# AC servo motor for a robot wrist axis

**Who needs it**
- We supply wrist drives to a large robot maker, for arms that work in foundries. The price is negotiated anew every year.
- 12,000 motors a year; unit cost of 350 euros at most, bought parts included.

**Performance**
- 2.5 kW continuous at 4,100 rpm (5.8 N m), in 40 °C air without a fan; 30 N m peak.
- Side load up to 1,000 N at the middle of the output spline.
- Detent torque with the current off: at most 0.5 N m peak to peak, since it shows in the tool path.
- Holding brake: at least 18 N m with its supply off.

**Fits the robot**
- Flange after IEC 60072 FF165, but square and with smaller holes: 130 j6 pilot, 3.5 high; four 11 mm holes on a 165 mm circle, for M10 cap screws from the motor's side. Body no wider than the seat, 155 mm square.
- Spline DIN 5480 W24 x 0.6 x 38 for a 9H hub, 33 long, ending 40 mm before the flange face.
- At most 250 mm behind the flange face, 220 mm high with connectors, 15 kg.
- Two M23 cable plugs, six and twelve poles, up to 28 mm across, arriving from the flange side. Each connector turns through at least 240 degrees.
- Rescue: a 12 mm hexagon tool must turn the shaft from the rear with the motor in place.

**Fits the cabinet**
- 600 V DC link, 5.4 A rated, 25 A peak, set for eight poles.
- Resolver at 7 V, 10 kHz; KTY84 winding sensor; 24 V brake output, 1 A.

**Environment**
- Gear oil at the flange, dust and spray elsewhere: IP65 with plugs on.

**Our shop**
- A medium-sized motor works with winding, machining, press, heat-treatment and paint shops. Regular suppliers cover castings, forgings, extrusions, sheet work, plastics, rubber, sintered parts, electronics and standard parts.

---

## What the wrist puts on the shaft

At 4,100 rpm, 5.8 N m is 5.8 × 429 rad/s = 2.49 kW. Eight poles make that 273 Hz.

The side load acts 48.5 mm ahead of the front bearing's centre, and the bearings stand 122.5 mm apart. The front one carries 1,000 × 171 / 122.5 = 1,400 N, the rear one 400 N. These loads stress the shaft most in the 21.5 mm neck behind the spline: 27.5 N m of bending gives 28 MPa, and 30 N m of torque adds 15 MPa of shear. Even tripled by the notch at its shoulder, they combine to about 115 MPa, against about 250 MPa for C45 in rotating bending.

## The iron is the body

The width is fixed at 155 mm, so every millimetre of frame comes out of the magnetic circuit.

| Choice | Taken | Alternative | Why it loses |
|---|---|---|---|
| Body | painted stator stack between two shields | stack in a 6 mm aluminium frame | leaves 4.2 mm of iron behind the slots at the flats; half a 13 mm tooth needs 6.5 |
| Winding | 12 coils, one per tooth | distributed coils | each spans about 45 mm of arc, so the heads grow longer |
| Magnets | three rows, stepped 5° | one straight row | detent torque estimated near 3 N m |
| Brake | ahead of the rear bearing | behind it | the span shrinks to about 90 mm and the front bearing loses a quarter of its life |
| Shields | die-cast | machined from solid | four bodies a motor, 48,000 a year, mostly cut to chips |

Without a frame, four M6 tie bolts hold the motor together. They pass through the corners of the flats and leave 8.0 mm of iron to the nearest slot. At 8 kN each and a friction of 0.1, they hold 4 × 8,000 × 0.1 × 0.077 m = 250 N m against the 30 N m peak.

Loose sheets give no true face. A steel plate is therefore welded to each end of the stack, and both are faced and bored from the stator's bore. Each shield centres in a 141 mm register with 0.03 mm of play.

## Torque from 5.4 amperes

The bore is 92 mm and the iron 55 mm long. Magnets of 3.8 mm lie under 0.4 mm of glass tape, with a running gap of 0.8 mm. I expect about 1.08 mWb a pole. With 162 turns, a phase induces 4.44 × 273 × 162 × 0.866 × 0.00108 = 184 V, or 319 V between lines; a 600 V link can supply about 420 V.

That makes 1.29 N m an ampere. The rated 5.4 A gives 7.0 N m at the gap, which covers 5.8 N m and the losses. At 25 A it is 32 N m before saturation. Four coils a phase in parallel, of 0.63 mm wire, carry 5.4 / (4 × 0.312) = 4.3 A/mm².

Twelve teeth and eight poles cog every 15°. Three magnet rows stepped by a third of that largely cancel each other. Both outer rows use one sheet, turned over at the front.

## A brake gap that ignores the bearing

The bought brake holds 22 N m. Its screws draw its spigot and a shim onto the rear bearing's outer ring, and its hub bears on the inner ring. Neither the ring's width nor the depth of its bore enters the 0.3 mm gap; a shim from 0.1 to 0.5 mm sets it. The same four screws fix the 6205 bearing, so they get only 3 N m; more would pinch the ring.

The front 6206 floats under a 300 N wave spring, and an O-ring keeps its outer ring from creeping in the warm aluminium. Both bearings have non-rubbing shields, since rubbing seals would add heat. A separate fluororubber seal faces the gear oil.

## Pieces and how they are made

| Piece | Material | Process and what it asks |
|---|---|---|
| Front and rear shield, rear housing, cover | aluminium A380 | die casting: draft, even walls, 0.6 mm stock on turned faces |
| Stator and rotor sheets | M400-50A, 0.5 mm | progressive stamping |
| End plates | DC01, 2.5 mm | stamped, welded, then turned |
| Shaft | C45 | turned, hobbed, hardened at the seal, ground: reliefs at ground shoulders |
| Shrink ring; cap | C45; 11SMnPb30 | turned |
| Balance discs; resolver clamp | 5052-H32; galvanised DX51D | stamped flat |
| Slot liners, wedges, separators | PET; the aramid facing that class F needs isn't in the model yet | die-cut; liners and separators folded |
| End insulators | PPS-GF40 | injection moulded: drafted walls |
| Ring board | FR4 | etched, drilled |
| Lead grommets | silicone | pressed in a mould |

Bought, among others: magnets, wire, banding tape, bearings, seals, brake, resolver, plugs, M23 connectors and fasteners.

## Leads that must pass an 18 mm hole

Each connector is wired on the bench, so all its inner plugs must pass the hole beneath it: 18 mm for power, 17 mm for signals. A grommet under each grips the leads, so that they twist only inside the swivel. The power leads run rearward, tied away from the turning armature, to plugs on the ring board and the brake. The earth lead has its own M4 screw on the rear shield. The resolver's leads have two folds of slack, because its stator is turned to zero, and its socket with it.

The connectors stand 29 mm apart across the motor. A 28 mm signal plug then passes the power elbow with about 1 mm to spare.

## Building and opening it

1. Stack, weld and turn the stator iron; wind it, solder on the ring board, dip it in resin.
2. Fit bearing, shim and brake body into the rear shield. Build and balance the rotor, then press the shield onto it.
3. Check the brake's gap through the connector hole. Fit the resolver and power connector.
4. Set the stator on the front shield, guide in rotor and rear shield, tighten the tie bolts.
5. Fit wave spring, shim and circlip from the front. Push the phase plug home through a window in the rear shield, then zero the resolver.
6. Add rear housing, sensor and resolver plugs, cover, cap and shaft seal.

For service, the cover comes off first; once the resolver and sensor are unplugged, the housing follows. For rescue, only the cap is unscrewed; the shaft's 12 mm hexagon ends 5.5 mm inside the opening.

## Check against the brief

- **2.5 kW, 30 N m peak:** to be tested. The sums cover both, but at the peak the losses leave only about 1 N m for saturation; a field calculation must settle the iron's length before release.
- **40 °C air, no fan:** to be tested. I estimate 125 to 135 °C in the winding, against 155 °C for class F. Over half the loss is in the iron, the price of 0.5 mm sheet.
- **Side load:** met for strength. With a 19.5 kN rating, the front bearing lasts (19.5 / 1.4)³ million turns, about 11,000 h at full load and speed. Its grease, near 110 °C, may give out first; its hours must be worked out.
- **Detent torque:** estimated at 0.2 N m; to be tested.
- **Brake:** met at its rating, 22 N m for 18 and 0.8 A for 1; its torque when hot is to be tested, once the maker has shown that it loses under 4 N m.
- **Flange:** met, with a 130 mm pilot and 11 mm holes on 165 mm. At 28 kN an M10 washer presses on the aluminium with about 190 MPa, so the screws must not be tightened beyond that. A380 yields at about 160 MPa, so the preload left when warm must be worked out.
- **Spline:** met; the DIN 5480 profile with 30° flanks, its teeth 0.025 mm thinner than nominal to enter a 9H hub. We buy a 30° hob for it: our steepest has 25°, and its flanks would bear first near their tips and fall away 0.06 mm toward the root. The teeth are soft, but 30 N m is only about 4 MPa if all share it.
- **Size:** met behind the flange, 223 mm of 250, and in height, 197 mm of 220. The width is 155 mm before paint and casting tolerance, so the castings must be drawn narrower.
- **Mass:** met, 13.5 kg of 15.
- **Connectors:** met with the plugs off, 270° each, but the power one makes its full sweep only with the signal one turned aside. With plugs on, each can block the other; the buyer must say whether 240° applies then. If so, one must move to a side flat, since this one is too short for both sweeps.
- **Cabinet:** met; eight poles, 7 V resolver, KTY84.
- **Rescue:** met; with the brake unpowered, the tool must overcome its 22 N m.
- **IP65:** to be tested. Shields and cover have O-rings or sealant; the stack relies on resin and paint. The oil seal's lip runs at 6 m/s, which fluororubber bears; its leakage is to be tested too.
- **350 euros:** not costed; quotes for the castings and bought parts are needed first. The missing frame, die-cast bodies, 0.5 mm sheet and shared rotor sheet serve it.

design.py (build123d, millimetres) builds the pieces and their assembly, and ends with product, the parts list, where each made piece names the folder of its shop programs. Its other words: bodies: what moves as one, the first standing still; joins: how the copies of a body hold; joints: a tree, each at 0 in the pose drawn; after: joints that move first; holds_by: the pair that keeps a setting, or hand, or load; flexible: thin and springy; stops: copies that meet at the end of a range; cables: drawn only; order: each copy with the way it comes from, and how far; show: about six seconds of the product at work; comes_out: pulls right out; part_of: the larger machine; in_place: wound, tied or threaded where it sits; yearly: how many are made in a year; spec: the ratings, loads, sizes and flows of such a product; drives: what moves each axis. Part 1 of 3:

FILE: design.py
"""Sealed AC servo motor for a robot wrist axis: 8 poles, 2.5 kW at 4,100 rpm, with holding brake and resolver.

The shaft lies along x, the flange face at x = 0. Each piece is drawn with the shaft's line as its own z.
"""
import functools
import math

from build123d import *


# ---- Body section: four flats with a valley between each two
HALF = 77.5
FLAT = 36
VALLEY = 52.4
CORNER_R = 5
VALLEY_R = 10
AXIS_Z = HALF
SHELL = 3.8  # wall of the shields at their mouth
STOCK = 0.6  # on the machined faces of the castings
LEAD_IN = 0.5

# ---- Seams along the shaft
STACK_X = 36
SHIELD_X = 96
HOUSING_X = 154
COVER_X = 187
STACK_L = SHIELD_X - STACK_X
STACK_MIDDLE = STACK_X + STACK_L / 2
SHIELD_L = HOUSING_X - SHIELD_X
HOUSING_L = COVER_X - HOUSING_X
WELD_GROOVE_W, WELD_GROOVE_DEPTH = 3, 0.8  # the stack's weld, along the middle of both side flats

# ---- Screws in the corners of the flats, as two opposite pinwheels
BOLT_OUT, BOLT_ALONG = 70.3, 32.5
TIE_BOLTS = [(-BOLT_OUT, BOLT_ALONG), (-BOLT_ALONG, -BOLT_OUT), (BOLT_OUT, -BOLT_ALONG), (BOLT_ALONG, BOLT_OUT)]
HOUSING_SCREWS = [(x, -y) for x, y in TIE_BOLTS]
COVER_SCREWS = TIE_BOLTS[::2]
TIE_POCKET_R, TIE_POCKET_DEPTH = 5.7, 8
HOUSING_POCKET_R, HOUSING_POCKET_DEPTH = 4.9, 6.5
CLEARANCE = {3: 3.4, 5: 5.5, 6: 6.6}
PITCH = {3: 0.5, 4: 0.7, 5: 0.8, 6: 1, 8: 1.25}
TAPPED = {3: (4.8, 5.6), 4: (8, 9.5), 5: (10, 12.5), 6: (12, 15), 8: (16, 20)}  # depth of thread and of drill
DRILL_POINT = 140

# ---- Flange, IEC 60072 FF165
FLANGE_T = 12
FLANGE_CORNERS = 186
FLANGE_PCD, FLANGE_HOLE = 165, 11
FLANGE_HOLE_BREAK = 0.3  # at both mouths
FLANGE_SEAT_D, FLANGE_SEAT_Z = 19, FLANGE_T - 0.3  # for M10 cap screws on ISO 7092 washers, 18 across
PILOT_D, PILOT_H, PILOT_BORE = 130, 3.5, 120
WEB_FROM, WEB_TO = 1, 6
FRONT_HUB_D, FRONT_HUB_END = 72, 33.5
FRONT_RIB_TOP = 19

# ---- Bearings (bore, outside, width) and what lies beside them
FRONT_BEARING, FRONT_BEARING_X = (30, 62, 16), 17  # 6206, floating
REAR_BEARING, REAR_BEARING_X = (25, 52, 15), 140  # 6205, fixed
FRONT_BORE, REAR_BORE = FRONT_BEARING[1] + 0.02, REAR_BEARING[1] + 0.02  # H7
SEAL_X, SEAL_W, SEAL_D = 5, 7, FRONT_BEARING[1] + 0.25  # DIN 3760; its lip faces the gear oil, its back stops on the circlip
BORE_CLIP_X, BORE_CLIP_T, BORE_GROOVE_D, BORE_GROOVE_W = SEAL_X + SEAL_W, 2, 65, 2.15  # DIN 472
SHIM_T = 0.5  # picked from 0.2 to 0.8 once the motor is closed, to leave the wave spring its 2.5
WAVE_X = BORE_CLIP_X + BORE_CLIP_T + SHIM_T
CREEP_RING_X, CREEP_GROOVE_D = FRONT_BEARING_X + FRONT_BEARING[2] / 2, 65.4  # an O-ring keeps the floating ring from creeping in its warm bore
SHAFT_CLIP_X = REAR_BEARING_X + REAR_BEARING[2]
SHAFT_CLIP_T, SHAFT_GROOVE_D, SHAFT_GROOVE_W = 1.2, 23.9, 1.3  # DIN 471

# ---- Ends of the stack: a steel plate is welded to each, then faced and bored on a mandrel in the stator's bore
END_PLATE_T, END_PLATE_STOCK = 2.5, 0.5  # the stock takes up the stack's error in length and its wedge
REGISTER_D, REGISTER_DEPTH, REGISTER_LEAD_IN = 141, 2.3, 0.4  # H8; the tool stops short of the first sheet
LIP_D, LIP_BORE, LIP_W, LIP_H, LIP_LEAD_IN = REGISTER_D - 0.03, 138, 17, 2, 0.3  # each shield centres in its register by a lip in each valley
SPRING_PIN_D, SPRING_PIN_L, SPRING_PIN_DEPTH = 4, 16, 10  # ISO 8752; they clock the shields and earth the stack
SPRING_PINS = [(-73.1, -18), (73.1, 18)]

# ---- Stator
SHEET = 0.5
IRON_X, IRON_END, IRON_L = STACK_X + END_PLATE_T, SHIELD_X - END_PLATE_T, STACK_L - 2 * END_PLATE_T
SHEETS = round(IRON_L / SHEET)
STACK_INSET = 0.3
SLOTS = 12
HALF_PITCH = 180 / SLOTS
STATOR_BORE = 92
TOOTH_W, TOOTH_ROOT = 13, 65
TIP_R, SLOT_MOUTH = 48.5, 3.5
SLOT_CORNER_R = 0.5
STACK_PIN_HOLE = SPRING_PIN_D + 0.05
PEG_R, PEG_D, PEG_HOLE = 66.5, 2.4, 2.8
LINER_T, LINER_BEND_R, LINER_MOUTH = 0.25, 0.5, 3.8  # the liner turns under both tooth tips
FILM_PLAY = 0.03  # liners, wedges and separators slide in with it; the resin fills it
LINER_IN = FILM_PLAY + LINER_T
LINER_CUFF, LINER_ROOM = 3.5, 0.2  # liners and wedges reach into the end insulators: 3.75 from wire to iron round their ends
LINER_L = IRON_L + 2 * LINER_CUFF
CUFF_DRAFT = 3  # of the rebates round the cuffs, beside which the mould shuts steel on steel
WEDGE_W, WEDGE_T, WEDGE_CORNER_R, WEDGE_FROM = 11.2, 0.5, 1, TIP_R + LINER_IN + FILM_PLAY  # it laps each lip of the liner by 3.7
SEPARATOR_FROM, SEPARATOR_TO, SEPARATOR_L = WEDGE_FROM + WEDGE_T + FILM_PLAY, 66.4, IRON_L + 20
INSULATOR_R, INSULATOR_WALL, INSULATOR_H, INSULATOR_BASE, INSULATOR_TIP_H = 68.5, 1.65, 15, 1.8, 11.5
TOOTH_CAP_R = 1
TOOTH_CAP_H = LINER_CUFF + TOOTH_CAP_R  # the wire bends beyond the cuff
TAB_W, TAB_H = 6, 2
COIL_FROM, COIL_TO, COIL_GAP = 49.3, 64.6, 3.2  # the gap passes the winding needle and takes the phase separator
TURNS, WIRE_D, TAIL_SPREAD = 162, 0.63, 4
SENSOR_D, SENSOR_REACH = COIL_GAP - 2 * LINER_T, 28  # it lies inside a separator
BOARD_T, BOARD_R, BOARD_BORE, BOARD_Z = 1.6, 68, 100, INSULATOR_H
PAD_R, TAIL_HOLE, PHASE_HOLE, SENSOR_HOLE = 58.7, 1, 1.5, 3
NOTCH_W, NOTCH_R = TAB_W + 1.2, INSULATOR_R - INSULATOR_WALL
TOOTH_ANGLES = [HALF_PITCH + 2 * HALF_PITCH * k for k in range(SLOTS)]

# ---- Rotor: three packets of sheets, each with a row of magnets
POLES, PACKETS, PACKET_L = 8, 3, 18
SKEW = 360 / math.lcm(SLOTS, POLES) / PACKETS  # from packet to packet: a third of the cogging period
PACKET_SHEETS, CORE_L = round(PACKET_L / SHEET), PACKETS * PACKET_L
CORE_X, CORE_END = STACK_MIDDLE - CORE_L / 2, STACK_MIDDLE + CORE_L / 2
CORE_D, CORE_SEAT_D = 82, 36
CORE_BORE = CORE_SEAT_D + 0.05
MAGNET_T, MAGNET_ARC, MAGNET_L = 3.8, 36, PACKET_L - 0.5  # a packet is stacked to height, within half a sheet
BANDAGE_T = 0.4
NIB_W, NIB_H = 6, 1
LIGHTENING_R, LIGHTENING_D = 28.5, 12
CORE_KEY_W, CORE_KEY_DEPTH = 6, 2.5
DISC_D, DISC_T, DISC_BORE, DISC_HOLE_R, DISC_HOLE = 88, 3, CORE_SEAT_D + 0.2, 33.5, 9
RING_D, RING_L, RING_BORE = 48, 6, CORE_SEAT_D - 0.06

# ---- Brake and resolver
# The brake's screws draw its spigot onto the fixed bearing's outer ring, and its hub bears on the inner ring: neither the ring's width nor the bore's depth is in the gap.
BRAKE_D, BRAKE_BODY_L, BRAKE_SPIGOT_L, BRAKE_GAP = 92, 24, 3, 0.3
BRAKE_SHIM_T = 0.3  # picked from 0.1 to 0.5 in steps of 0.05, to give the gap with the bearing under the wave spring's load
BRAKE_FACE_X = REAR_BEARING_X - BRAKE_SHIM_T - BRAKE_SPIGOT_L
BRAKE_PADS_X = BRAKE_FACE_X + 0.5  # clear of the brake with the thinnest shim and ring
BRAKE_HUB_X, BRAKE_SEAT_D = 104.5, 28
BRAKE_SCREW_R = 38
DOWEL_D, DOWEL_L, DOWEL_DEPTH, DOWEL_AT = 4, 12, 7, (0, -BRAKE_SCREW_R)  # ISO 2338; it clocks the brake
DOWEL_SEAT_D = DOWEL_D - 0.01
KEY_W, KEY_H, KEY_L, KEY_DEPTH, KEY_X = 8, 7, 25, 4, 123  # DIN 6885 A, opposite the core's keyway for balance
KEYWAY_W = KEY_W - 0.03  # P9
RESOLVER_X, RESOLVER_L, RESOLVER_D = 160, 16, 52
RESOLVER_SEAT_D, RESOLVER_BORE, RESOLVER_ROTOR_L = 16, 17, 20
CLAMP_T, CLAMP_BORE, CLAMP_WAIST_R, CLAMP_EAR_R, CLAMP_SCREW_R = 2.5, 46, 28, 5, 30

# ---- Shaft
STUB_X, SPLINE_L, SPLINE_D = -40, 33, 23.88  # DIN 5480 W24 x 0.6 x 38
SPLINE_MODULE, SPLINE_TEETH, SPLINE_ANGLE, SPLINE_SHIFT = 0.6, 38, 30, 0.45
SPLINE_PLAY = 0.025  # fit f: the teeth are thinner than the standard's nominal by this
SPLINE_ROOT_D = 22.58  # as a 30 degree hob leaves it, fed in 0.02 deeper for the play
NECK_D = 21.5  # a hob of 50 runs out in it, clear of the seal's track
TRACK_D, TRACK_X, TRACK_LEAD_IN = 28, 4, 1.5
JOURNAL_OVER, HUB_OVER = 0.01, 0.028  # k5 under the bearings; n6 under the brake hub, whose wall is thin at its keyway
COLLAR_D = 40
HEX_AF, HEX_D, HEX_X, SHAFT_END_X = 12, 13.6, 192, 208  # for the rescue tool
RELIEF_W, RELIEF_DEPTH = 2, 0.3  # beside each ground shoulder

# ---- Inside the rear shield
REAR_WALL = 5
REAR_HUB_D, REAR_SHOULDER_D = 60, 47
REAR_HUB_END = RESOLVER_X + RESOLVER_L - SHIELD_X - 0.3  # the resolver stands proud, so that its clamp bears on it
BRAKE_PAD_R, BRAKE_SEAT_Z, SPOT_FACE_D = 44.5, SHIELD_L - 0.5, 10
CLAMP_TAPPED = (8, 10)
EARTH_R, EARTH_ANGLE, EARTH_BOSS_H, LUG_T, WASHER_T = 53, 135, 6, 0.8, 0.5
WINDOW_FROM, WINDOW_TO, WINDOW_W = 42, 63, 44  # one behind each socket

# ---- Keyed, latching plugs inside the motor: (poles, pitch, thickness, depth in the socket, grip)
PHASE_PLUG, BRAKE_PLUG, SENSOR_PLUG, RESOLVER_PLUG = (3, 5, 6, 12, 16), (2, 3, 4, 7, 9), (2, 3, 3.5, 6, 9), (6, 2, 3.5, 6, 7)
SOCKET_WALL, SOCKET_FLOOR, SOCKET_PLAY, BARB = 1, 2, 0.1, 0.5
SENSOR_ANGLE, HARNESS_ANGLE, PHASE_ANGLE = 0, 90, 180
SENSOR_STALK = 18
BRAKE_SOCKET_R, BRAKE_SOCKET_ANGLE, BRAKE_SOCKET_Z = 51, 79, -10
RESOLVER_SOCKET_R, RESOLVER_SOCKET_Z = 13.5, 25.5
BUNDLE_Z, BUNDLE_D = 55.5, 7.5  # the power leads, tied at the upper window

# ---- Spigots with O-rings at both ends of the rear housing
HOUSING_BORE, HOUSING_LEAD_IN = 140, 0.8
SPIGOT_D, SPIGOT_BORE, SPIGOT_L = HOUSING_BORE - 0.06, 133, 6
CORD, GLAND_W, GLAND_DEPTH, GLAND_FROM = 2, 2.7, 1.55, 1.5

# ---- Cover and cap
WING_H, WING_FROM = 13, 51.5
CROWN_H, CROWN_HALF, CROWN_R = 16, 44, 400
COVER_WALL = 4
COVER_COUNTERBORE, COVER_SEAT_Z = 10, 8
COLLAR_BOSS_D, COLLAR_BOSS_H = 42, 20
BOSS_D, BOSS_H, BOSS_FROM = 37, 26.5, 9.5
CAP_THREAD, CAP_PITCH, CAP_REACH = 30, 1.5, 16
CAP_SEAL_D, CAP_SEAL_L = 32, 6
CAP_WAIST_D, CAP_WAIST_H, CAP_D, CAP_RIM_H, CAP_H = 35.5, 3.5, 38, 7, 9.5
CAP_BORE, CAP_BORE_TOP = 22, 1
CAP_SLOT_L, CAP_SLOT_W, CAP_SLOT_DEPTH, CAP_SLOT_ANGLE = 17, 1.5, 2, 55

# ---- Angled M23 connectors
POWER_AT, SIGNAL_AT = (113, -13), (173, 16)  # a plug of 28 on the signal barrel passes the power elbow
PAD_Y, PAD_W, PAD_CORNER_R = 76.7, 28, 3
POWER_HOLE, SIGNAL_HOLE = 18, 17
FOOT_W, FOOT_SEAT, FOOT_H, FOOT_SCREW_PITCH = 26, 4, 12.5, 19.8
SWIVEL_D, PASSAGE_D = 20, 17
ELBOW_D, ELBOW_Z, ELBOW_REACH = 27, 28, 22
BARREL_D, BARREL_REACH, BARREL_BORE = 23, 41, 20  # M23 x 1
POWER_LEADS = {0: 2.4, 1: 2.4, 2: 2.4, 3: 1.5, 4: 1.5, 5: 2.4}  # diameter of the lead on each pin
SIGNAL_LEADS = dict.fromkeys((0, 1, 2, 4, 5, 7, 8, 9), 1.3)
LEAD_GROMMET_T, LEAD_GROMMET_OVER, LEAD_SLEEVE_L = 3.8, 0.2, 6.8
LEAD_SEAT_D, LEAD_SEAT_DEPTH, LEAD_RIM_T = 19, 1.5, 1.8  # the foot squeezes the grommet's rim into this seat
INSERT_BACK, INSERT_L, PIN_BACK, PIN_L = 13, 13, 10, 27


def polar(radius, angle):
    return radius * math.cos(math.radians(angle)), radius * math.sin(math.radians(angle))


def turned(x, y, angle):
    c, s = polar(1, angle)
    return x * c - y * s, x * s + y * c


POWER_PINS = [(0, 0), *(polar(5.8, 90 + 72 * k) for k in range(5))]
SIGNAL_PINS = [*(polar(6.2, 90 + 40 * k) for k in range(9)), *(polar(2.2, 90 + 120 * k) for k in range(3))]
FOOT_SCREWS = [turned(FOOT_SCREW_PITCH / 2, FOOT_SCREW_PITCH / 2, 90 * k) for k in range(4)]
FLANGE_HOLES = [polar(FLANGE_PCD / 2, 45 + 90 * k) for k in range(4)]
BRAKE_SCREWS = [polar(BRAKE_SCREW_R, 45 + 90 * k) for k in range(4)]
CLAMP_SCREWS = [polar(CLAMP_SCREW_R, 90 * k) for k in range(4)]
PEGS = [polar(PEG_R, 45 + 90 * k) for k in range(4)]
TAILS = [(math.sqrt(PAD_R**2 - TAIL_SPREAD**2), side * TAIL_SPREAD) for side in (-1, 1)]


def poles(size):
    """Where the contacts of a plug lie, along its Y."""
    count, pitch = size[:2]
    return [(0, (k - (count - 1) / 2) * pitch) for k in range(count)]


PHASE_PADS = [turned(PAD_R, y, PHASE_ANGLE) for _, y in poles(PHASE_PLUG)]


# ---------------------------------------------------------------- sketches and cutters
def rounded(corners, plane=Plane.XY):
    """A polygon through corners (x, y) or (x, y, radius)."""
    points = [c[:2] for c in corners]
    clockwise = sum(a[0] * b[1] - a[1] * b[0] for a, b in zip(points, points[1:] + points[:1])) < 0
    with BuildSketch() as sketch:
        Polygon(*(points[::-1] if clockwise else points), align=None)
        for x, y, radius in (c for c in corners if len(c) == 3):
            fillet(sketch.vertices().sort_by_distance((x, y, 0))[0], radius)
    return plane * sketch.face()


def section(corners):
    """Half a section through the axis, from corners (r, z)."""
    return rounded(corners, Plane.XZ)


def band(inner_r, outer_r, z0, z1):
    return section([(inner_r, z0), (outer_r, z0), (outer_r, z1), (inner_r, z1)])


def body_corners(inset=0.0):
    slope = math.atan2(VALLEY - FLAT, HALF - VALLEY)
    half, flat = HALF - inset, FLAT - inset * math.tan(math.pi / 4 - slope / 2)
    valley = VALLEY - inset / (math.sin(slope) + math.cos(slope))
    quarter = [(half, flat, CORNER_R - inset), (valley, valley, VALLEY_R + inset), (flat, half, CORNER_R - inset)]
    return [(*turned(x, y, 90 * k), r) for k in range(4) for x, y, r in quarter]


def in_valleys():
    """Where the centring lips and the lands under them stand."""
    with BuildSketch() as places:
        with PolarLocations(LIP_BORE / 2 + 4, 4, 45):
            Rectangle(16, LIP_W)
    return places.sketch


def cast_lips():
    """The centring lips with their stock, from a shield's mouth at z = 0 upward."""
    bore_r, r = LIP_BORE / 2, LIP_D / 2 + STOCK
    with BuildPart() as lips:
        extrude(in_valleys(), LIP_H, taper=5)
        revolve(section([(bore_r, 0), (r + 0.2, 0), (r, LIP_H), (bore_r + 0.2, LIP_H)]), Axis.Z, mode=Mode.INTERSECT)
    return lips.part


def mouth_cut(z, way):
    """Half a section of what is milled off a shield's mouth at z, leaving the lips."""
    r = LIP_D / 2
    steps = [(100, 0), (r, 0), (r, LIP_H - LIP_LEAD_IN), (r - LIP_LEAD_IN, LIP_H), (60, LIP_H), (60, 5), (100, 5)]
    return section([(radius, z + way * along) for radius, along in steps])


def cavity(depth, draft, inset, bosses):
    """The room in a shield, from its mouth at z = 0 upward; bosses (x, y, radius, z of their face) stand on its floor."""
    lean = math.tan(math.radians(draft))
    with BuildPart() as lands:
        extrude(in_valleys(), depth, taper=-draft)
        Cone(LIP_BORE / 2, LIP_BORE / 2 - depth * lean, depth, align=(Align.CENTER, Align.CENTER, Align.MIN), mode=Mode.SUBTRACT)
    with BuildPart() as room:
        extrude(rounded([(x, y, max(r, 4.5)) for x, y, r in body_corners(inset)]), depth, taper=draft)
        fillet(room.edges().group_by(Axis.Z)[-1], 2)
        add(lands.part, mode=Mode.SUBTRACT)
        for x, y, r, z in bosses:
            with Locations((x, y, z)):
                Cone(r, r + (depth - z) * lean, depth - z, align=(Align.CENTER, Align.CENTER, Align.MIN), mode=Mode.SUBTRACT)
    return room.part


def screw_pockets(places, radius, floor, top):
    """Recesses that take a screw head out of the corner of a flat."""
    size = 30
    with BuildPart() as pockets:
        with BuildSketch(Plane.XY.offset(floor)):
            with Locations(*[(x + math.copysign(size / 2 - radius, x), y + math.copysign(size / 2 - radius, y)) for x, y in places]):
                RectangleRounded(size, size, radius)
        extrude(amount=top - floor, taper=-2)
    return pockets.part


def point_height(d):
    return d / 2 / math.tan(math.radians(DRILL_POINT / 2))


def blind_hole(d, depth, drill_d, drill_depth, flat=False):
    """A reamed or tapped hole from z = 0 downward, with its drilled end."""
    with BuildPart() as hole:
        revolve(section([(0, 0), (d / 2, 0), (d / 2, -depth), (drill_d / 2, -depth), (drill_d / 2, -drill_depth), (0, -drill_depth - (0 if flat else point_height(drill_d)))]), Axis.Z)
    return hole.part


def tapped_hole(d, flat=False):
    return blind_hole(d, TAPPED[d][0], d - PITCH[d], TAPPED[d][1], flat)


def dowel_hole():
    return blind_hole(DOWEL_SEAT_D, DOWEL_DEPTH + 0.5, DOWEL_D - 0.2, DOWEL_DEPTH + 2)


def spring_pin_hole():
    r = SPRING_PIN_D / 2
    with BuildPart() as hole:
        revolve(section([(0, 0), (r, 0), (r, -SPRING_PIN_DEPTH), (0, -SPRING_PIN_DEPTH - point_height(SPRING_PIN_D))]), Axis.Z)
    return hole.part


def core_pin(d, depth):
    """A cast hole from z = 0 downward."""
    with BuildPart() as pin:
        revolve(section([(0, 0), (d / 2, 0), (d / 2 - depth * math.tan(math.radians(1.5)), -depth), (0, -depth)]), Axis.Z)
    return pin.part


def facing_back(places, z):
    return Locations(*[Pos(x, y, z) for x, y in places])


def facing_front(places, z):
    return Locations(*[Pos(x, y, z) * Rot(180, 0, 0) for x, y in places])


def spigot_outline(z, way):
    """(r, z) along a spigot from its root at z: O-ring gland, then the lead-in."""
    r, root = SPIGOT_D / 2, HOUSING_BORE / 2 - GLAND_DEPTH
    steps = [(r, 0), (r, GLAND_FROM), (root, GLAND_FROM), (root, GLAND_FROM + GLAND_W), (r, GLAND_FROM + GLAND_W), (r, SPIGOT_L - LEAD_IN), (r - LEAD_IN, SPIGOT_L)]
    return [(radius, z + way * along) for radius, along in steps]


def connector_seat(y, z, hole_d):
    """The flat, the lead hole with its grommet's seat and the four threads under a connector."""
    with BuildPart() as seat:
        with BuildSketch():
            RectangleRounded(PAD_W, PAD_W, PAD_CORNER_R)
        extrude(amount=2)
        Cylinder(hole_d / 2, 12, align=(Align.CENTER, Align.CENTER, Align.MAX))
        Cylinder(LEAD_SEAT_D / 2, LEAD_SEAT_DEPTH, align=(Align.CENTER, Align.CENTER, Align.MAX))
        with facing_back(FOOT_SCREWS, 0):  # flat-bottomed, so that a wall stays between them and the sealed room
            add(tapped_hole(3, flat=True))
    return Plane((y, PAD_Y, z), (1, 0, 0), (0, 1, 0)) * seat.part


# ---------------------------------------------------------------- die castings
@functools.cache
def cast_front_shield():
    """The front shield as it leaves the die; it parts at the flange face."""
    parting, top, draft = Plane.XY.offset(-STOCK), STACK_X + STOCK, 0.8
    clip = FLANGE_CORNERS / math.sqrt(2) - HALF
    flange = [(*turned(x, y, 90 * k), CORNER_R) for k in range(4) for x, y in ((HALF, clip), (clip, HALF))]
    with BuildPart() as blend:  # between the valleys and the back of the flange
        Box(200, 200, FLANGE_T, align=(Align.CENTER, Align.CENTER, Align.MIN))
        extrude(rounded(body_corners(), parting), top + STOCK, taper=draft)
        fillet(blend.faces().filter_by(Plane.XY).filter_by_position(Axis.Z, FLANGE_T - 0.1, FLANGE_T + 0.1)[0].inner_wires()[0].edges(), 2)
        extrude(offset(rounded(flange, Plane.XY.offset(FLANGE_T - 2)), -1.8, mode=Mode.PRIVATE), 6, mode=Mode.INTERSECT)
        with facing_back(FLANGE_HOLES, FLANGE_T):  # it stops short of the holes
            Cylinder(FLANGE_SEAT_D / 2 - 1, FLANGE_T, mode=Mode.SUBTRACT)
    with BuildSketch() as ear:  # pockets in the flange face, on both sides of a hole
        add(rounded([(HALF - 3.5, FLAT + 1.5), (HALF - 3.5, clip - 1.5), (clip - 1.5, HALF - 3.5), (FLAT + 1.5, HALF - 3.5), (VALLEY - 1, VALLEY - 1)]))
        with Locations(FLANGE_HOLES[0]):
            Rectangle(40, 17, rotation=45, mode=Mode.SUBTRACT)
        fillet(ear.vertices(), 1.5)
    with BuildPart() as shield:
        extrude(rounded(flange, parting), FLANGE_T + STOCK, taper=draft)
        fillet(shield.edges().group_by(Axis.Z)[-1], 1.5)
        extrude(rounded(body_corners(), parting), top + STOCK, taper=draft)
        add(blend.part)
        with facing_front([(0, 0)], top):
            add(cavity(top - WEB_TO, 1.7, SHELL + 0.4, [(x, -y, 5.8, 0) for x, y in TIE_BOLTS] + [(x, -y, 3.6, 0) for x, y in SPRING_PINS]), mode=Mode.SUBTRACT)
        with facing_back([(0, 0)], top):
            add(cast_lips())
        with BuildSketch(parting):
            with PolarLocations(0, 4):
                add(ear.sketch)
            with PolarLocations(72.3, 4, 45):  # under the valleys
                SlotOverall(12, 3, rotation=90)
        extrude(amount=7.5, taper=3, mode=Mode.SUBTRACT)
        hub_r = FRONT_HUB_D / 2
        revolve(section([(0, WEB_TO - 1), (hub_r + 4, WEB_TO - 1), (hub_r + 4, WEB_TO), (hub_r + 1, WEB_TO, 2), (hub_r, FRONT_HUB_END, 1), (0, FRONT_HUB_END)]), Axis.Z)
        with BuildSketch(Plane.XY.offset(WEB_TO - 1)):
            with PolarLocations(53.5, 4, 45):
                Rectangle(38, 4.2)
            with PolarLocations(55, 4):
                Rectangle(41, 4.2)
        extrude(amount=FRONT_RIB_TOP - WEB_TO + 1, taper=2.5)
        pilot_r, recess_r = PILOT_D / 2 + STOCK, PILOT_BORE / 2
        revolve(section([(recess_r - 1, 0), (recess_r - 1, -PILOT_H - STOCK), (pilot_r - 0.2, -PILOT_H - STOCK), (pilot_r, -STOCK), (pilot_r, 0)]), Axis.Z)
        revolve(section([(hub_r, -6), (recess_r + 0.4, -6), (recess_r, WEB_FROM, 1), (hub_r + 1, WEB_FROM, 1)]), Axis.Z, mode=Mode.SUBTRACT)
        bore_r = FRONT_BORE / 2 - 0.3
        revolve(section([(0, -STOCK), (bore_r, -STOCK), (bore_r - 0.5, FRONT_HUB_END / 2), (bore_r, FRONT_HUB_END), (0, FRONT_HUB_END)]), Axis.Z, mode=Mode.SUBTRACT)
        with facing_back(FLANGE_HOLES, FLANGE_T):
            add(core_pin(FLANGE_HOLE - 0.4, FLANGE_T + STOCK), mode=Mode.SUBTRACT)
        with facing_back(TIE_BOLTS, top):
            add(core_pin(4.6, 14), mode=Mode.SUBTRACT)
        with facing_front(TIE_BOLTS, -STOCK):
            add(core_pin(7, 18), mode=Mode.SUBTRACT)
    return shield.part


def make_front_shield():
    pilot_r, bore_r, groove_r = PILOT_D / 2, FRONT_BORE / 2, BORE_GROOVE_D / 2
    with BuildPart() as shield:
        add(cast_front_shield())
        revolve(section([(110, 0), (pilot_r, 0), (pilot_r, LEAD_IN - PILOT_H), (pilot_r - LEAD_IN, -PILOT_H), (50, -PILOT_H), (50, 0), (bore_r + 1, 0), (bore_r, 1),
                         (bore_r, BORE_CLIP_X), (groove_r, BORE_CLIP_X), (groove_r, BORE_CLIP_X + BORE_GROOVE_W), (bore_r, BORE_CLIP_X + BORE_GROOVE_W),
                         (bore_r, FRONT_HUB_END - LEAD_IN), (bore_r + LEAD_IN, FRONT_HUB_END), (0, FRONT_HUB_END), (0, -6), (110, -6)]), Axis.Z, mode=Mode.SUBTRACT)
        revolve(band(bore_r - 1, CREEP_GROOVE_D / 2, CREEP_RING_X - GLAND_W / 2, CREEP_RING_X + GLAND_W / 2), Axis.Z, mode=Mode.SUBTRACT)
        revolve(mouth_cut(STACK_X, 1), Axis.Z, mode=Mode.SUBTRACT)
        with facing_back(FLANGE_HOLES, STACK_X):  # the seats are sunk from the back, and scoop out the valleys
            CounterBoreHole(FLANGE_HOLE / 2, FLANGE_SEAT_D / 2, STACK_X - FLANGE_SEAT_Z, STACK_X + 1)
        chamfer([e for e in shield.edges().filter_by(GeomType.CIRCLE) if math.isclose(e.radius, FLANGE_HOLE / 2)], FLANGE_HOLE_BREAK)
        with facing_back(TIE_BOLTS, STACK_X):
            add(tapped_hole(6), mode=Mode.SUBTRACT)
        with facing_back(SPRING_PINS, STACK_X):
            add(spring_pin_hole(), mode=Mode.SUBTRACT)
    return shield.part


def windows():
    """The openings in the rear shield's floor, through which the plugs are pushed home."""
    half = [(WINDOW_FROM, WINDOW_W / 2, 4), (WINDOW_TO, WINDOW_W / 2, 12)]
    outline = half + [(x, -y, r) for x, y, r in half[::-1]]
    with BuildPart() as openings:
        for angle in (SENSOR_ANGLE, HARNESS_ANGLE, PHASE_ANGLE):
            extrude(rounded([(*turned(x, y, angle), r) for x, y, r in outline], Plane.XY.offset(SHIELD_L)), REAR_WALL, dir=(0, 0, -1), taper=3)
    return openings.part


@functools.cache
def closed_rear_shield():
    """The casting before its windows are formed; it parts at the face that meets the stack."""
    top, floor, hub_r = SHIELD_L + STOCK, SHIELD_L - REAR_WALL, REAR_HUB_D / 2
    pads, hub_end = BRAKE_PADS_X - SHIELD_X - STOCK, REAR_HUB_END + STOCK
    shoulder, seat = SHAFT_CLIP_X - SHIELD_X, RESOLVER_X - SHIELD_X
    downward, tie_seat = Plane((0, 0, floor + 1), (1, 0, 0), (0, 0, -1)), SHIELD_L - TIE_POCKET_DEPTH
    bosses = [(*p, 5.6, 0) for p in TIE_BOLTS] + [(*p, 3.6, 0) for p in SPRING_PINS] + [(*p, 5, 43.5) for p in HOUSING_SCREWS]
    bosses += [(POWER_AT[1] + side * FOOT_SCREW_PITCH / 2, 72.6, 3.2, 0) for side in (-1, 1)] + [(-27, 72.6, 4, 43.5)]
    with BuildPart() as room:
        with facing_back([(0, 0)], -STOCK):
            add(cavity(floor + STOCK, 1.3, SHELL, bosses))
        add(screw_pockets(TIE_BOLTS, TIE_POCKET_R + 3, tie_seat - 4, top), mode=Mode.SUBTRACT)
    with BuildPart() as shield:
        extrude(rounded(body_corners(), Plane.XY.offset(-STOCK)), top + STOCK, taper=0.7)
        add(screw_pockets(TIE_BOLTS, TIE_POCKET_R, tie_seat, top + 1), mode=Mode.SUBTRACT)
        add(room.part, mode=Mode.SUBTRACT)
        with facing_front([(0, 0)], -STOCK):
            add(cast_lips())
        revolve(section([(0, pads), (hub_r, pads), (hub_r + 0.6, floor, 1.5), (hub_r + 4, floor), (hub_r + 4, floor + 1), (0, floor + 1)]), Axis.Z)
        with BuildSketch(downward):  # bosses for the brake's screws and its dowel
            with Locations(*BRAKE_SCREWS):
                Circle(5.6)
            with Locations((DOWEL_AT[0], -DOWEL_AT[1])):
                Circle(4.2)
        extrude(amount=floor + 1 - pads, taper=2.5)
        with BuildSketch(downward):  # ribs
            with PolarLocations(50, 4, 45):
                Rectangle(42, 4)
        extrude(amount=9, taper=3)
        with BuildSketch(downward):  # between hub and bosses they rise to the full height, and carry the pull of the brake's screws
            with PolarLocations((hub_r + BRAKE_SCREW_R) / 2 - 1.5, 4, 45):
                Rectangle(BRAKE_SCREW_R - hub_r, 4)
        extrude(amount=floor + 1 - pads, taper=3)
        rim_r, ring_r = SPIGOT_D / 2 + STOCK, SPIGOT_BORE / 2
        revolve(section([(ring_r - 1, SHIELD_L), (rim_r, SHIELD_L), (rim_r, top), (rim_r - 0.2, top + SPIGOT_L), (ring_r - 1, top + SPIGOT_L)]), Axis.Z)
        revolve(section([(0, SHIELD_L), (ring_r - 0.4, SHIELD_L, 1.5), (ring_r, top + SPIGOT_L + 1), (0, top + SPIGOT_L + 1)]), Axis.Z, mode=Mode.SUBTRACT)
        revolve(section([(0, SHIELD_L), (hub_r + 1.6, SHIELD_L), (hub_r + 0.6, SHIELD_L + 1), (hub_r, hub_end), (0, hub_end)]), Axis.Z)
        with BuildSketch(Plane.XY.offset(SHIELD_L - 1)):  # bosses for the resolver clamp
            with Locations(*CLAMP_SCREWS):
                Circle(3.9)
        extrude(amount=hub_end - SHIELD_L + 1, taper=1.5)
        with BuildSketch(Plane.XY.offset(SHIELD_L - 1)):  # boss for the earth lug
            with PolarLocations(EARTH_R, 1, EARTH_ANGLE):
                Circle(5)
        extrude(amount=EARTH_BOSS_H + STOCK + 1, taper=2.5)
        bore_r, shoulder_r = REAR_BORE / 2 - 0.3, REAR_SHOULDER_D / 2
        revolve(section([(0, pads), (bore_r, pads), (bore_r - 0.5, shoulder - STOCK), (shoulder_r + 0.3, shoulder - STOCK), (shoulder_r, seat + STOCK), (bore_r - 0.5, seat + STOCK), (bore_r, hub_end), (0, hub_end)]), Axis.Z, mode=Mode.SUBTRACT)
        with facing_front(TIE_BOLTS, -STOCK):
            add(core_pin(CLEARANCE[6] - 0.4, tie_seat / 2 - 1), mode=Mode.SUBTRACT)
        with facing_back(TIE_BOLTS, tie_seat):
            add(core_pin(CLEARANCE[6] - 0.4, tie_seat / 2 - 1), mode=Mode.SUBTRACT)
        with facing_back(HOUSING_SCREWS, top):
            add(core_pin(3.8, 11), mode=Mode.SUBTRACT)
        with facing_front(BRAKE_SCREWS, pads):
            add(core_pin(CLEARANCE[5] - 0.5, 13), mode=Mode.SUBTRACT)
        with facing_back([polar(EARTH_R, EARTH_ANGLE)], top + EARTH_BOSS_H):
            add(core_pin(2.9, 8.5), mode=Mode.SUBTRACT)
    return shield.part


@functools.cache
def cast_rear_shield():
    """The rear shield as it leaves the die."""
    with BuildPart() as shield:
        add(closed_rear_shield())
        add(windows(), mode=Mode.SUBTRACT)
    return shield.part


def make_rear_shield():
    bore_r, pads = REAR_BORE / 2, BRAKE_PADS_X - SHIELD_X
    shoulder, seat, spigot_end = SHAFT_CLIP_X - SHIELD_X, RESOLVER_X - SHIELD_X, SHIELD_L + SPIGOT_L
    with BuildPart() as shield:
        add(cast_rear_shield())
        revolve(mouth_cut(0, -1), Axis.Z, mode=Mode.SUBTRACT)
        revolve(section([(0, pads - 2), (BRAKE_PAD_R, pads - 2), (BRAKE_PAD_R, pads), (bore_r + LEAD_IN, pads), (bore_r, pads + LEAD_IN), (bore_r, shoulder), (0, shoulder)]), Axis.Z, mode=Mode.SUBTRACT)
        revolve(section([(0, seat), (bore_r, seat), (bore_r, REAR_HUB_END - LEAD_IN), (bore_r + LEAD_IN, REAR_HUB_END), (40, REAR_HUB_END), (40, spigot_end + 1), (62, spigot_end + 1), (62, spigot_end),
                         *spigot_outline(SHIELD_L, 1)[::-1], (100, SHIELD_L), (100, 90), (0, 90)]), Axis.Z, mode=Mode.SUBTRACT)
        with facing_back(TIE_BOLTS, SHIELD_L / 2):
            Hole(CLEARANCE[6] / 2, SHIELD_L / 2)
        with facing_front(SPRING_PINS, 0):
            add(spring_pin_hole(), mode=Mode.SUBTRACT)
        with facing_front([DOWEL_AT], pads):
            add(dowel_hole(), mode=Mode.SUBTRACT)
        with facing_back(HOUSING_SCREWS, SHIELD_L):
            add(tapped_hole(5), mode=Mode.SUBTRACT)
        with facing_back(BRAKE_SCREWS, BRAKE_SEAT_Z):
            Hole(CLEARANCE[5] / 2, 18)
            Cylinder(SPOT_FACE_D / 2, 4, align=(Align.CENTER, Align.CENTER, Align.MIN), mode=Mode.SUBTRACT)
        with facing_back(CLAMP_SCREWS, REAR_HUB_END):
            add(blind_hole(3, CLAMP_TAPPED[0], 3 - PITCH[3], CLAMP_TAPPED[1]), mode=Mode.SUBTRACT)
        with facing_back([polar(EARTH_R, EARTH_ANGLE)], SHIELD_L + EARTH_BOSS_H):
            Cylinder(SPOT_FACE_D / 2, 2, align=(Align.CENTER, Align.CENTER, Align.MIN), mode=Mode.SUBTRACT)
            add(tapped_hole(4), mode=Mode.SUBTRACT)
        add(connector_seat(POWER_AT[1], POWER_AT[0] - SHIELD_X, POWER_HOLE), mode=Mode.SUBTRACT)
    return shield.part


HOUSING_CORE_DEPTH, SCREW_CORE_DEPTH = 15, 22
HOUSING_SLOTS = [(turned(72.4, side * 19, 90 * k), 90 * k + 90 + side * 7) for k in range(4) for side in (-1, 1)]


def toward_valley(corner, distance):
    """From a corner of a flat toward the valley beside it."""
    along = [math.copysign(distance / math.sqrt(2), v) for v in corner]
    return (corner[0] - along[0], corner[1] + along[1]) if abs(corner[0]) > abs(corner[1]) else (corner[0] + along[0], corner[1] - along[1])


def corner_core(corner, z, depth):
    """A slot cast into a corner of the housing from the face at z; a negative depth goes downward."""
    with BuildPart() as core:
        with BuildSketch(Plane.XY.offset(z)):
            SlotCenterPoint(toward_valley(corner, 3.5), corner, 6.8)
        extrude(amount=depth, taper=1.5)
    return core.part


def lead_core():
    """The slide that forms the hole under the signal connector."""
    with BuildPart() as core:
        with Locations(Plane((SIGNAL_AT[1], HALF + 0.5, SIGNAL_AT[0] - HOUSING_X), z_dir=(0, 1, 0))):
            add(core_pin(SIGNAL_HOLE - 0.5, 14))
    return core.part


@functools.cache
def cast_rear_housing():
    """The rear housing as it leaves the die; it parts at its front face."""
    top, bore_r, seat = HOUSING_L + STOCK, HOUSING_BORE / 2 - 0.3, HOUSING_L - HOUSING_POCKET_DEPTH
    with BuildPart() as housing:
        extrude(rounded(body_corners(), Plane.XY.offset(-STOCK)), top + STOCK, taper=0.8)
        add(screw_pockets(HOUSING_SCREWS, HOUSING_POCKET_R, seat, top + 1), mode=Mode.SUBTRACT)
        revolve(section([(0, -STOCK), (bore_r, -STOCK), (bore_r - 0.5, HOUSING_L / 2), (bore_r, top), (0, top)]), Axis.Z, mode=Mode.SUBTRACT)
        for corner in HOUSING_SCREWS:  # the thick places are cored from both faces
            add(corner_core(corner, -STOCK, SCREW_CORE_DEPTH + STOCK), mode=Mode.SUBTRACT)
        for corner in TIE_BOLTS:
            add(corner_core(corner, -STOCK, HOUSING_CORE_DEPTH + 1), mode=Mode.SUBTRACT)
            if corner not in COVER_SCREWS:
                add(corner_core(corner, top, -HOUSING_CORE_DEPTH), mode=Mode.SUBTRACT)
        with facing_back(HOUSING_SCREWS, seat):
            add(core_pin(CLEARANCE[5] + 0.3, seat - SCREW_CORE_DEPTH), mode=Mode.SUBTRACT)
        with facing_back([*COVER_SCREWS, *(toward_valley(corner, 9) for corner in COVER_SCREWS)], top):
            add(core_pin(3.8, 11.5), mode=Mode.SUBTRACT)
        for z in (-STOCK, top):
            for place, angle in HOUSING_SLOTS:
                under_connector = place[0] > 0 and place[1] > 70
                if under_connector and z > 0:
                    continue
                with BuildSketch(Plane((*place, z), (*polar(1, angle), 0), (0, 0, -z))):
                    SlotOverall(10, 4.6)
                extrude(amount=6 if under_connector else HOUSING_CORE_DEPTH, taper=2, mode=Mode.SUBTRACT)
        add(lead_core(), mode=Mode.SUBTRACT)
    return housing.part


def make_rear_housing():
    bore_r, lead = HOUSING_BORE / 2, HOUSING_LEAD_IN
    with BuildPart() as housing:
        add(cast_rear_housing())
        revolve(section([(0, -2), (100, -2), (100, 0), (bore_r + lead / 2, 0), (bore_r, lead), (bore_r, HOUSING_L - lead), (bore_r + lead / 2, HOUSING_L), (100, HOUSING_L), (100, HOUSING_L + 2), (0, HOUSING_L + 2)]), Axis.Z, mode=Mode.SUBTRACT)
        with facing_back(COVER_SCREWS, HOUSING_L):
            add(tapped_hole(5), mode=Mode.SUBTRACT)
        add(connector_seat(SIGNAL_AT[1], SIGNAL_AT[0] - HOUSING_X, SIGNAL_HOLE), mode=Mode.SUBTRACT)
    return housing.part


def cover_face(lower):
    """All that lies under the cover's back: a crowned middle between two flat wings."""
    flank = (WING_FROM - CROWN_HALF) / (CROWN_H - WING_H)
    with BuildPart() as block:
        with BuildSketch(Plane.YZ):
            with Locations((0, CROWN_H - lower - CROWN_R)):
                Circle(CROWN_R)
            with Locations((0, 5)):
                Rectangle(180, 30, mode=Mode.INTERSECT)
        extrude(amount=90, both=True)
        half = [(90, -10), (90, WING_H - lower), (WING_FROM, WING_H - lower, 6), (CROWN_HALF - 2 * flank, CROWN_H + 2 - lower)]
        extrude(section(half + [(-x, *rest) for x, *rest in half[::-1]]), 90, both=True, mode=Mode.INTERSECT)
    return block.part


@functools.cache
def cast_cover():
    """The cover as it leaves the die; it parts at the face that meets the housing."""
    rim_r, ring_r, spigot_end = SPIGOT_D / 2 + STOCK, SPIGOT_BORE / 2, -SPIGOT_L - STOCK
    with BuildPart() as room:
        revolve(section([(0, spigot_end), (ring_r, spigot_end), (ring_r - 0.7, CROWN_H), (0, CROWN_H)]), Axis.Z)
        add(cover_face(COVER_WALL), mode=Mode.INTERSECT)
        fillet([e for e in room.faces().filter_by(GeomType.CONE).edges() if e.bounding_box().min.Z > 0], 1.5)
    with BuildSketch(Plane.XY.offset(-STOCK)) as coring:  # crescents behind the flats
        add(rounded([c[:2] for c in body_corners(2.4)]))
        Circle(rim_r + 0.3, mode=Mode.SUBTRACT)
        with Locations(*COVER_SCREWS):
            Circle(COVER_COUNTERBORE / 2 + 2, mode=Mode.SUBTRACT)
        with PolarLocations(0, 4, 45):
            Rectangle(2 * FLANGE_CORNERS, 22, mode=Mode.SUBTRACT)
        fillet([v for v in coring.vertices() if min(abs(v.X), abs(v.Y)) > 1], 1)
    with BuildPart() as cover:
        extrude(rounded(body_corners(), Plane.XY.offset(-STOCK)), CROWN_H + 2, taper=1.3)
        add(cover_face(0), mode=Mode.INTERSECT)
        back = [e for f in cover.faces() if f.normal_at().Z > 0.5 for e in f.edges()]
        fillet([e for f in cover.faces() if abs(f.normal_at().Z) < 0.1 for e in f.edges() if e in back], 1.2)
        revolve(section([(0, spigot_end), (rim_r - 0.2, spigot_end), (rim_r, -STOCK), (0, -STOCK)]), Axis.Z)
        add(room.part, mode=Mode.SUBTRACT)
        collar_r, boss_r, top = COLLAR_BOSS_D / 2, BOSS_D / 2, BOSS_H + STOCK
        revolve(section([(0, BOSS_FROM), (boss_r + 0.5, BOSS_FROM, 1), (boss_r + 1, CROWN_H - 2), (collar_r + 2.5, CROWN_H - 2), (collar_r + 2.5, CROWN_H - 0.8), (collar_r + 0.2, CROWN_H + 0.2, 1.5),
                         (collar_r, COLLAR_BOSS_H, 1), (boss_r + 0.2, COLLAR_BOSS_H, 0.8), (boss_r, top), (0, top)]), Axis.Z)
        core_r, seal_r, step = (CAP_THREAD - CAP_PITCH) / 2 - 0.3, CAP_SEAL_D / 2 - 0.3, BOSS_H - CAP_SEAL_L + 0.3
        revolve(section([(0, BOSS_FROM), (core_r - 0.5, BOSS_FROM), (core_r, step), (seal_r - 0.3, step), (seal_r, top), (0, top)]), Axis.Z, mode=Mode.SUBTRACT)
        extrude(coring.sketch, 7, taper=3, mode=Mode.SUBTRACT)
        with facing_back(COVER_SCREWS, WING_H):
            add(core_pin(COVER_COUNTERBORE - 0.6, WING_H - COVER_SEAT_Z - 0.4), mode=Mode.SUBTRACT)
            add(core_pin(CLEARANCE[5] + 0.7, WING_H + STOCK), mode=Mode.SUBTRACT)
    return cover.part


def make_cover():
    seal_r, thread_r = CAP_SEAL_D / 2, CAP_THREAD / 2
    with BuildPart() as cover:
        add(cast_cover())
        revolve(section([(100, 0), *spigot_outline(0, -1), (60, -SPIGOT_L), (60, -9), (100, -9)]), Axis.Z, mode=Mode.SUBTRACT)
        revolve(section([(0, BOSS_FROM - 1), (thread_r, BOSS_FROM - 1), (thread_r, BOSS_H - CAP_SEAL_L), (seal_r, BOSS_H - CAP_SEAL_L), (seal_r, BOSS_H - LEAD_IN), (seal_r + LEAD_IN, BOSS_H),
                         (25, BOSS_H), (25, BOSS_H + 2), (0, BOSS_H + 2)]), Axis.Z, mode=Mode.SUBTRACT)
        with facing_back(COVER_SCREWS, WING_H):
            Hole(COVER_COUNTERBORE / 2, WING_H - COVER_SEAT_Z)
    return cover.part


# ---------------------------------------------------------------- turned pieces
CAP_DOME_R = ((CAP_D / 2 - 1) ** 2 + (CAP_H - CAP_RIM_H) ** 2) / (2 * (CAP_H - CAP_RIM_H))
CAP_LAND_D, CAP_GLAND_D = CAP_SEAL_D - 0.1, CAP_SEAL_D - 2 * GLAND_DEPTH
CAP_RELIEF_D, CAP_RELIEF_W, CAP_LAND_L = CAP_THREAD - 2.3, 3, CAP_SEAL_L - 0.3


def make_cap():
    """A screw plug over the rescue hexagon; its seat is z = 0."""
    thread_r, land_r, gland_r, relief_r, land_end = CAP_THREAD / 2, CAP_LAND_D / 2, CAP_GLAND_D / 2, CAP_RELIEF_D / 2, -CAP_LAND_L
    with BuildPart() as cap:
        with BuildSketch(Plane.XZ):
            with BuildLine():
                Polyline((0, CAP_H), (0, CAP_BORE_TOP + point_height(CAP_BORE)), (CAP_BORE / 2, CAP_BORE_TOP), (CAP_BORE / 2, -CAP_REACH), (thread_r - 1.2, -CAP_REACH), (thread_r, 1.2 - CAP_REACH),
                         (thread_r, land_end - CAP_RELIEF_W), (relief_r, land_end - CAP_RELIEF_W), (relief_r, land_end), (land_r, land_end),
                         (land_r, -GLAND_FROM - GLAND_W), (gland_r, -GLAND_FROM - GLAND_W), (gland_r, -GLAND_FROM), (land_r, -GLAND_FROM), (land_r, 0),
                         (CAP_WAIST_D / 2, 0), (CAP_WAIST_D / 2, CAP_WAIST_H), (CAP_D / 2 - 0.5, CAP_WAIST_H), (CAP_D / 2, CAP_WAIST_H + 0.5), (CAP_D / 2, CAP_RIM_H - 1), (CAP_D / 2 - 1, CAP_RIM_H))
                RadiusArc((CAP_D / 2 - 1, CAP_RIM_H), (0, CAP_H), -CAP_DOME_R)
            make_face()
        revolve(axis=Axis.Z)
        with BuildSketch(Plane.XY.offset(CAP_H - CAP_SLOT_DEPTH)):
            SlotOverall(CAP_SLOT_L, CAP_SLOT_W, rotation=CAP_SLOT_ANGLE)
        extrude(amount=CAP_SLOT_DEPTH, mode=Mode.SUBTRACT)
    return cap.part


# The shaft's steps from the stub to the rear: (diameter, from, to)
COLLAR_X, CORE_SEAT_X = FRONT_BEARING_X + FRONT_BEARING[2], CORE_X - DISC_T
TRACK = (TRACK_D, TRACK_X, FRONT_BEARING_X - 1)
FRONT_JOURNAL = (FRONT_BEARING[0] + JOURNAL_OVER, TRACK[2], COLLAR_X)
CORE_SEAT = (CORE_SEAT_D, CORE_SEAT_X, BRAKE_HUB_X)
BRAKE_SEAT = (BRAKE_SEAT_D + HUB_OVER, BRAKE_HUB_X, REAR_BEARING_X - 0.5)

REAR_JOURNAL = (REAR_BEARING[0] + JOURNAL_OVER, BRAKE_SEAT[2], RESOLVER_X)
RESOLVER_SEAT = (RESOLVER_SEAT_D, RESOLVER_X, RESOLVER_X + RESOLVER_ROTOR_L + 2)
CENTRE_D, STUB_CENTRE_D = 5, 10  # 60 degree centres
CORE_KEY_ENDS = (CORE_X + 0.1, BRAKE_HUB_X)


def spline_space(r):
    """The angle between two involute teeth at radius r, in radians."""
    pressure, pitch_r = math.radians(SPLINE_ANGLE), SPLINE_MODULE * SPLINE_TEETH / 2
    angle = math.acos(pitch_r * math.cos(pressure) / r)
    return (SPLINE_MODULE * (math.pi / 2 - 2 * SPLINE_SHIFT * math.tan(pressure)) + SPLINE_PLAY) / pitch_r + 2 * (math.tan(angle) - angle - math.tan(pressure) + pressure)


def spline_gap():
    """One tooth space of the spline, about +X."""
    def flank(r, side):
        return polar(r, side * math.degrees(spline_space(r) / 2))

    radii = (SPLINE_ROOT_D / 2, (SPLINE_ROOT_D + SPLINE_D) / 4, SPLINE_D / 2 + 0.1)
    with BuildSketch() as gap:
        with BuildLine():
            for side in (-1, 1):
                ThreePointArc(*[flank(r, side) for r in radii])
            for r in radii[::2]:
                Line(flank(r, -1), flank(r, 1))
        make_face()
    return gap.sketch


def make_shaft():
    spline_end = STUB_X + SPLINE_L
    outline = [(0, STUB_X), (SPLINE_D / 2 - 1, STUB_X), (SPLINE_D / 2, STUB_X + 1), (SPLINE_D / 2, spline_end), (NECK_D / 2, spline_end), (NECK_D / 2, TRACK_X),
               ((TRACK_D - TRACK_LEAD_IN) / 2, TRACK_X), (TRACK_D / 2, TRACK_X + TRACK_LEAD_IN), (TRACK_D / 2, TRACK[2]), (FRONT_JOURNAL[0] / 2 - LEAD_IN, TRACK[2]),
               (FRONT_JOURNAL[0] / 2, TRACK[2] + LEAD_IN), (FRONT_JOURNAL[0] / 2, COLLAR_X), (COLLAR_D / 2, COLLAR_X), (COLLAR_D / 2, CORE_SEAT_X)]
    for d, start, end in (CORE_SEAT, BRAKE_SEAT, REAR_JOURNAL, RESOLVER_SEAT, (HEX_D, RESOLVER_SEAT[2], SHAFT_END_X)):
        outline += [(d / 2, start), (d / 2, end - LEAD_IN), (d / 2 - LEAD_IN, end)]
    outline += [(CENTRE_D / 2, SHAFT_END_X), (0, SHAFT_END_X - CENTRE_D / 2 * math.sqrt(3))]
    with BuildPart() as shaft:
        revolve(section(outline), Axis.Z)
        for d, _, end in (TRACK, FRONT_JOURNAL):
            revolve(band(d / 2 - RELIEF_DEPTH, 25, end - RELIEF_W, end), Axis.Z, mode=Mode.SUBTRACT)
        for d, start, _ in (CORE_SEAT, BRAKE_SEAT, REAR_JOURNAL, RESOLVER_SEAT):
            revolve(band(d / 2 - RELIEF_DEPTH, 25, start, start + RELIEF_W), Axis.Z, mode=Mode.SUBTRACT)
        revolve(band(SHAFT_GROOVE_D / 2, 25, SHAFT_CLIP_X, SHAFT_CLIP_X + SHAFT_GROOVE_W), Axis.Z, mode=Mode.SUBTRACT)
        with BuildSketch(Plane.XY.offset(STUB_X)):
            with PolarLocations(0, SPLINE_TEETH):
                add(spline_gap())
        extrude(amount=SPLINE_L, mode=Mode.SUBTRACT)
        with facing_front([(0, 0)], STUB_X):
            add(tapped_hole(8), mode=Mode.SUBTRACT)
            Cone(0, STUB_CENTRE_D / 2, STUB_CENTRE_D / 2 * math.sqrt(3), align=(Align.CENTER, Align.CENTER, Align.MAX), mode=Mode.SUBTRACT)
        with BuildSketch(Plane((0, CORE_SEAT_D / 2 - CORE_KEY_DEPTH, sum(CORE_KEY_ENDS) / 2), (0, 0, 1), (0, 1, 0))):  # for the tabs of the rotor sheets
            SlotCenterToCenter(CORE_KEY_ENDS[1] - CORE_KEY_ENDS[0], CORE_KEY_W)
        extrude(amount=5, mode=Mode.SUBTRACT)
        with BuildSketch(Plane((0, KEY_DEPTH - BRAKE_SEAT_D / 2, KEY_X), (0, 0, 1), (0, -1, 0))):
            SlotOverall(KEY_L, KEYWAY_W)
        extrude(amount=5, mode=Mode.SUBTRACT)
        with BuildSketch(Plane.XY.offset(HEX_X)):
            Circle(HEX_D)
            RegularPolygon(HEX_AF / 2, 6, major_radius=False, mode=Mode.SUBTRACT)
        extrude(amount=SHAFT_END_X - HEX_X, mode=Mode.SUBTRACT)
    return shaft.part


def make_shrink_ring():
    r, bore_r = RING_D / 2, RING_BORE / 2
    with BuildPart() as ring:
        revolve(section([(bore_r, 0), (r, 0), (r, RING_L - LEAD_IN), (r - LEAD_IN, RING_L), (bore_r + LEAD_IN, RING_L), (bore_r, RING_L - LEAD_IN)]), Axis.Z)
    return ring.part


# ---------------------------------------------------------------- stamped, cut and moulded pieces
def slot_corners(inset=0.0):
    """A winding slot about +X, with its mouth; inset narrows it at the tips, the flanks and the bottom."""
    cos, sin = polar(1, HALF_PITCH)
    tip, flank, root = TIP_R + inset, TOOTH_W / 2 + inset, TOOTH_ROOT - inset
    half = [(STATOR_BORE / 2 - 1, SLOT_MOUTH / 2), (tip, SLOT_MOUTH / 2, 0.3), (tip, (tip * sin - flank) / cos, 0.3), (*turned(root, -flank, HALF_PITCH), SLOT_CORNER_R)]
    return half + [(root / cos, 0, SLOT_CORNER_R)] + [(x, -y, *r) for x, y, *r in half[::-1]]


def stack_corners():
    """The body's section, with a groove for the weld in each side flat."""
    flat = HALF - STACK_INSET
    half = [(flat, -WELD_GROOVE_W / 2, 1.5), (flat - WELD_GROOVE_DEPTH, 0, 1.5), (flat, WELD_GROOVE_W / 2, 1.5), *body_corners(STACK_INSET)[:6]]
    return half + [(-x, -y, r) for x, y, r in half]


def make_stator_lamination():
    with BuildPart() as sheet:
        with BuildSketch():
            add(rounded(stack_corners()))
            Circle(STATOR_BORE / 2, mode=Mode.SUBTRACT)
            with PolarLocations(0, SLOTS):
                add(rounded(slot_corners()), mode=Mode.SUBTRACT)
            for places, d in ((TIE_BOLTS, CLEARANCE[6]), (SPRING_PINS, STACK_PIN_HOLE), (PEGS, PEG_HOLE)):
                with Locations(*places):
                    Circle(d / 2, mode=Mode.SUBTRACT)
        extrude(amount=SHEET)
    return sheet.part


def end_plate(way):
    """z = 0 lies on the laminations; the face that meets the shield looks along z (way = 1) or against it."""
    r = REGISTER_D / 2
    with BuildPart() as plate:
        with BuildSketch():
            add(rounded(stack_corners()))
            Circle(r - END_PLATE_STOCK, mode=Mode.SUBTRACT)
            for places, d in ((TIE_BOLTS, CLEARANCE[6]), (SPRING_PINS, SPRING_PIN_D)):
                with Locations(*places):
                    Circle(d / 2, mode=Mode.SUBTRACT)
        extrude(amount=way * END_PLATE_T)
        register = [(0, 0), (r + REGISTER_LEAD_IN, 0), (r, REGISTER_LEAD_IN), (r, REGISTER_DEPTH, 0.4), (0, REGISTER_DEPTH)]
        revolve(section([(radius, way * (END_PLATE_T - depth), *corner) for radius, depth, *corner in register]), Axis.Z, mode=Mode.SUBTRACT)
    return plate.part


def make_front_end_plate():
    return end_plate(-1)


def make_rear_end_plate():
    return end_plate(1)


CORE_TAB_W, CORE_TAB_R = CORE_KEY_W - 0.05, CORE_SEAT_D / 2 - CORE_KEY_DEPTH + 0.3


def rotor_sheet(skew):
    """Its poles are turned by skew from the tab that keys it."""
    with BuildPart() as sheet:
        with BuildSketch():
            Circle(CORE_D / 2)
            with PolarLocations(CORE_D / 2, POLES, skew + 180 / POLES):  # nibs that space the magnets
                RectangleRounded(2 * NIB_H, NIB_W, 0.3)
            with PolarLocations(LIGHTENING_R, POLES, skew):
                Circle(LIGHTENING_D / 2, mode=Mode.SUBTRACT)
            Circle(CORE_BORE / 2, mode=Mode.SUBTRACT)
            with Locations((0, CORE_TAB_R + 2)):
                RectangleRounded(CORE_TAB_W, 4, 0.3)
        extrude(amount=SHEET)
    return sheet.part


def make_rotor_lamination():
    """For the middle packet."""
    return rotor_sheet(0)


def make_skewed_rotor_lamination():
    """For the rear packet and, turned over, for the front one."""
    return rotor_sheet(SKEW)


def make_balance_disc():
    with BuildPart() as disc:
        with BuildSketch():
            Circle(DISC_D / 2)
            Circle(DISC_BORE / 2, mode=Mode.SUBTRACT)
            with PolarLocations(DISC_HOLE_R, POLES):  # take balancing putty
                Circle(DISC_HOLE / 2, mode=Mode.SUBTRACT)
        extrude(amount=DISC_T)
    return disc.part


def clamp_corners():
    """A square plate with a screw toward each clipped corner."""
    tip = CLAMP_SCREW_R + CLAMP_EAR_R
    half = CLAMP_WAIST_R * math.sqrt(2) - tip
    return [(*turned(tip, side * half, 90 * k), 3) for k in range(4) for side in (-1, 1)]


def make_resolver_clamp():
    with BuildPart() as clamp:
        with BuildSketch():
            add(rounded(clamp_corners()))
            Circle(CLAMP_BORE / 2, mode=Mode.SUBTRACT)
            with Locations(*CLAMP_SCREWS):
                Circle(CLEARANCE[3] / 2, mode=Mode.SUBTRACT)
        extrude(amount=CLAMP_T)
    return clamp.part


def liner_corners(inset):
    """From the lip's edge to the middle of the slot's bottom, inset from the iron."""
    tip, *corners = slot_corners(inset)[1:5]
    return [(tip[0], LINER_MOUTH / 2), *[(x, y, LINER_BEND_R + LINER_IN - inset) for x, y, _ in corners]]
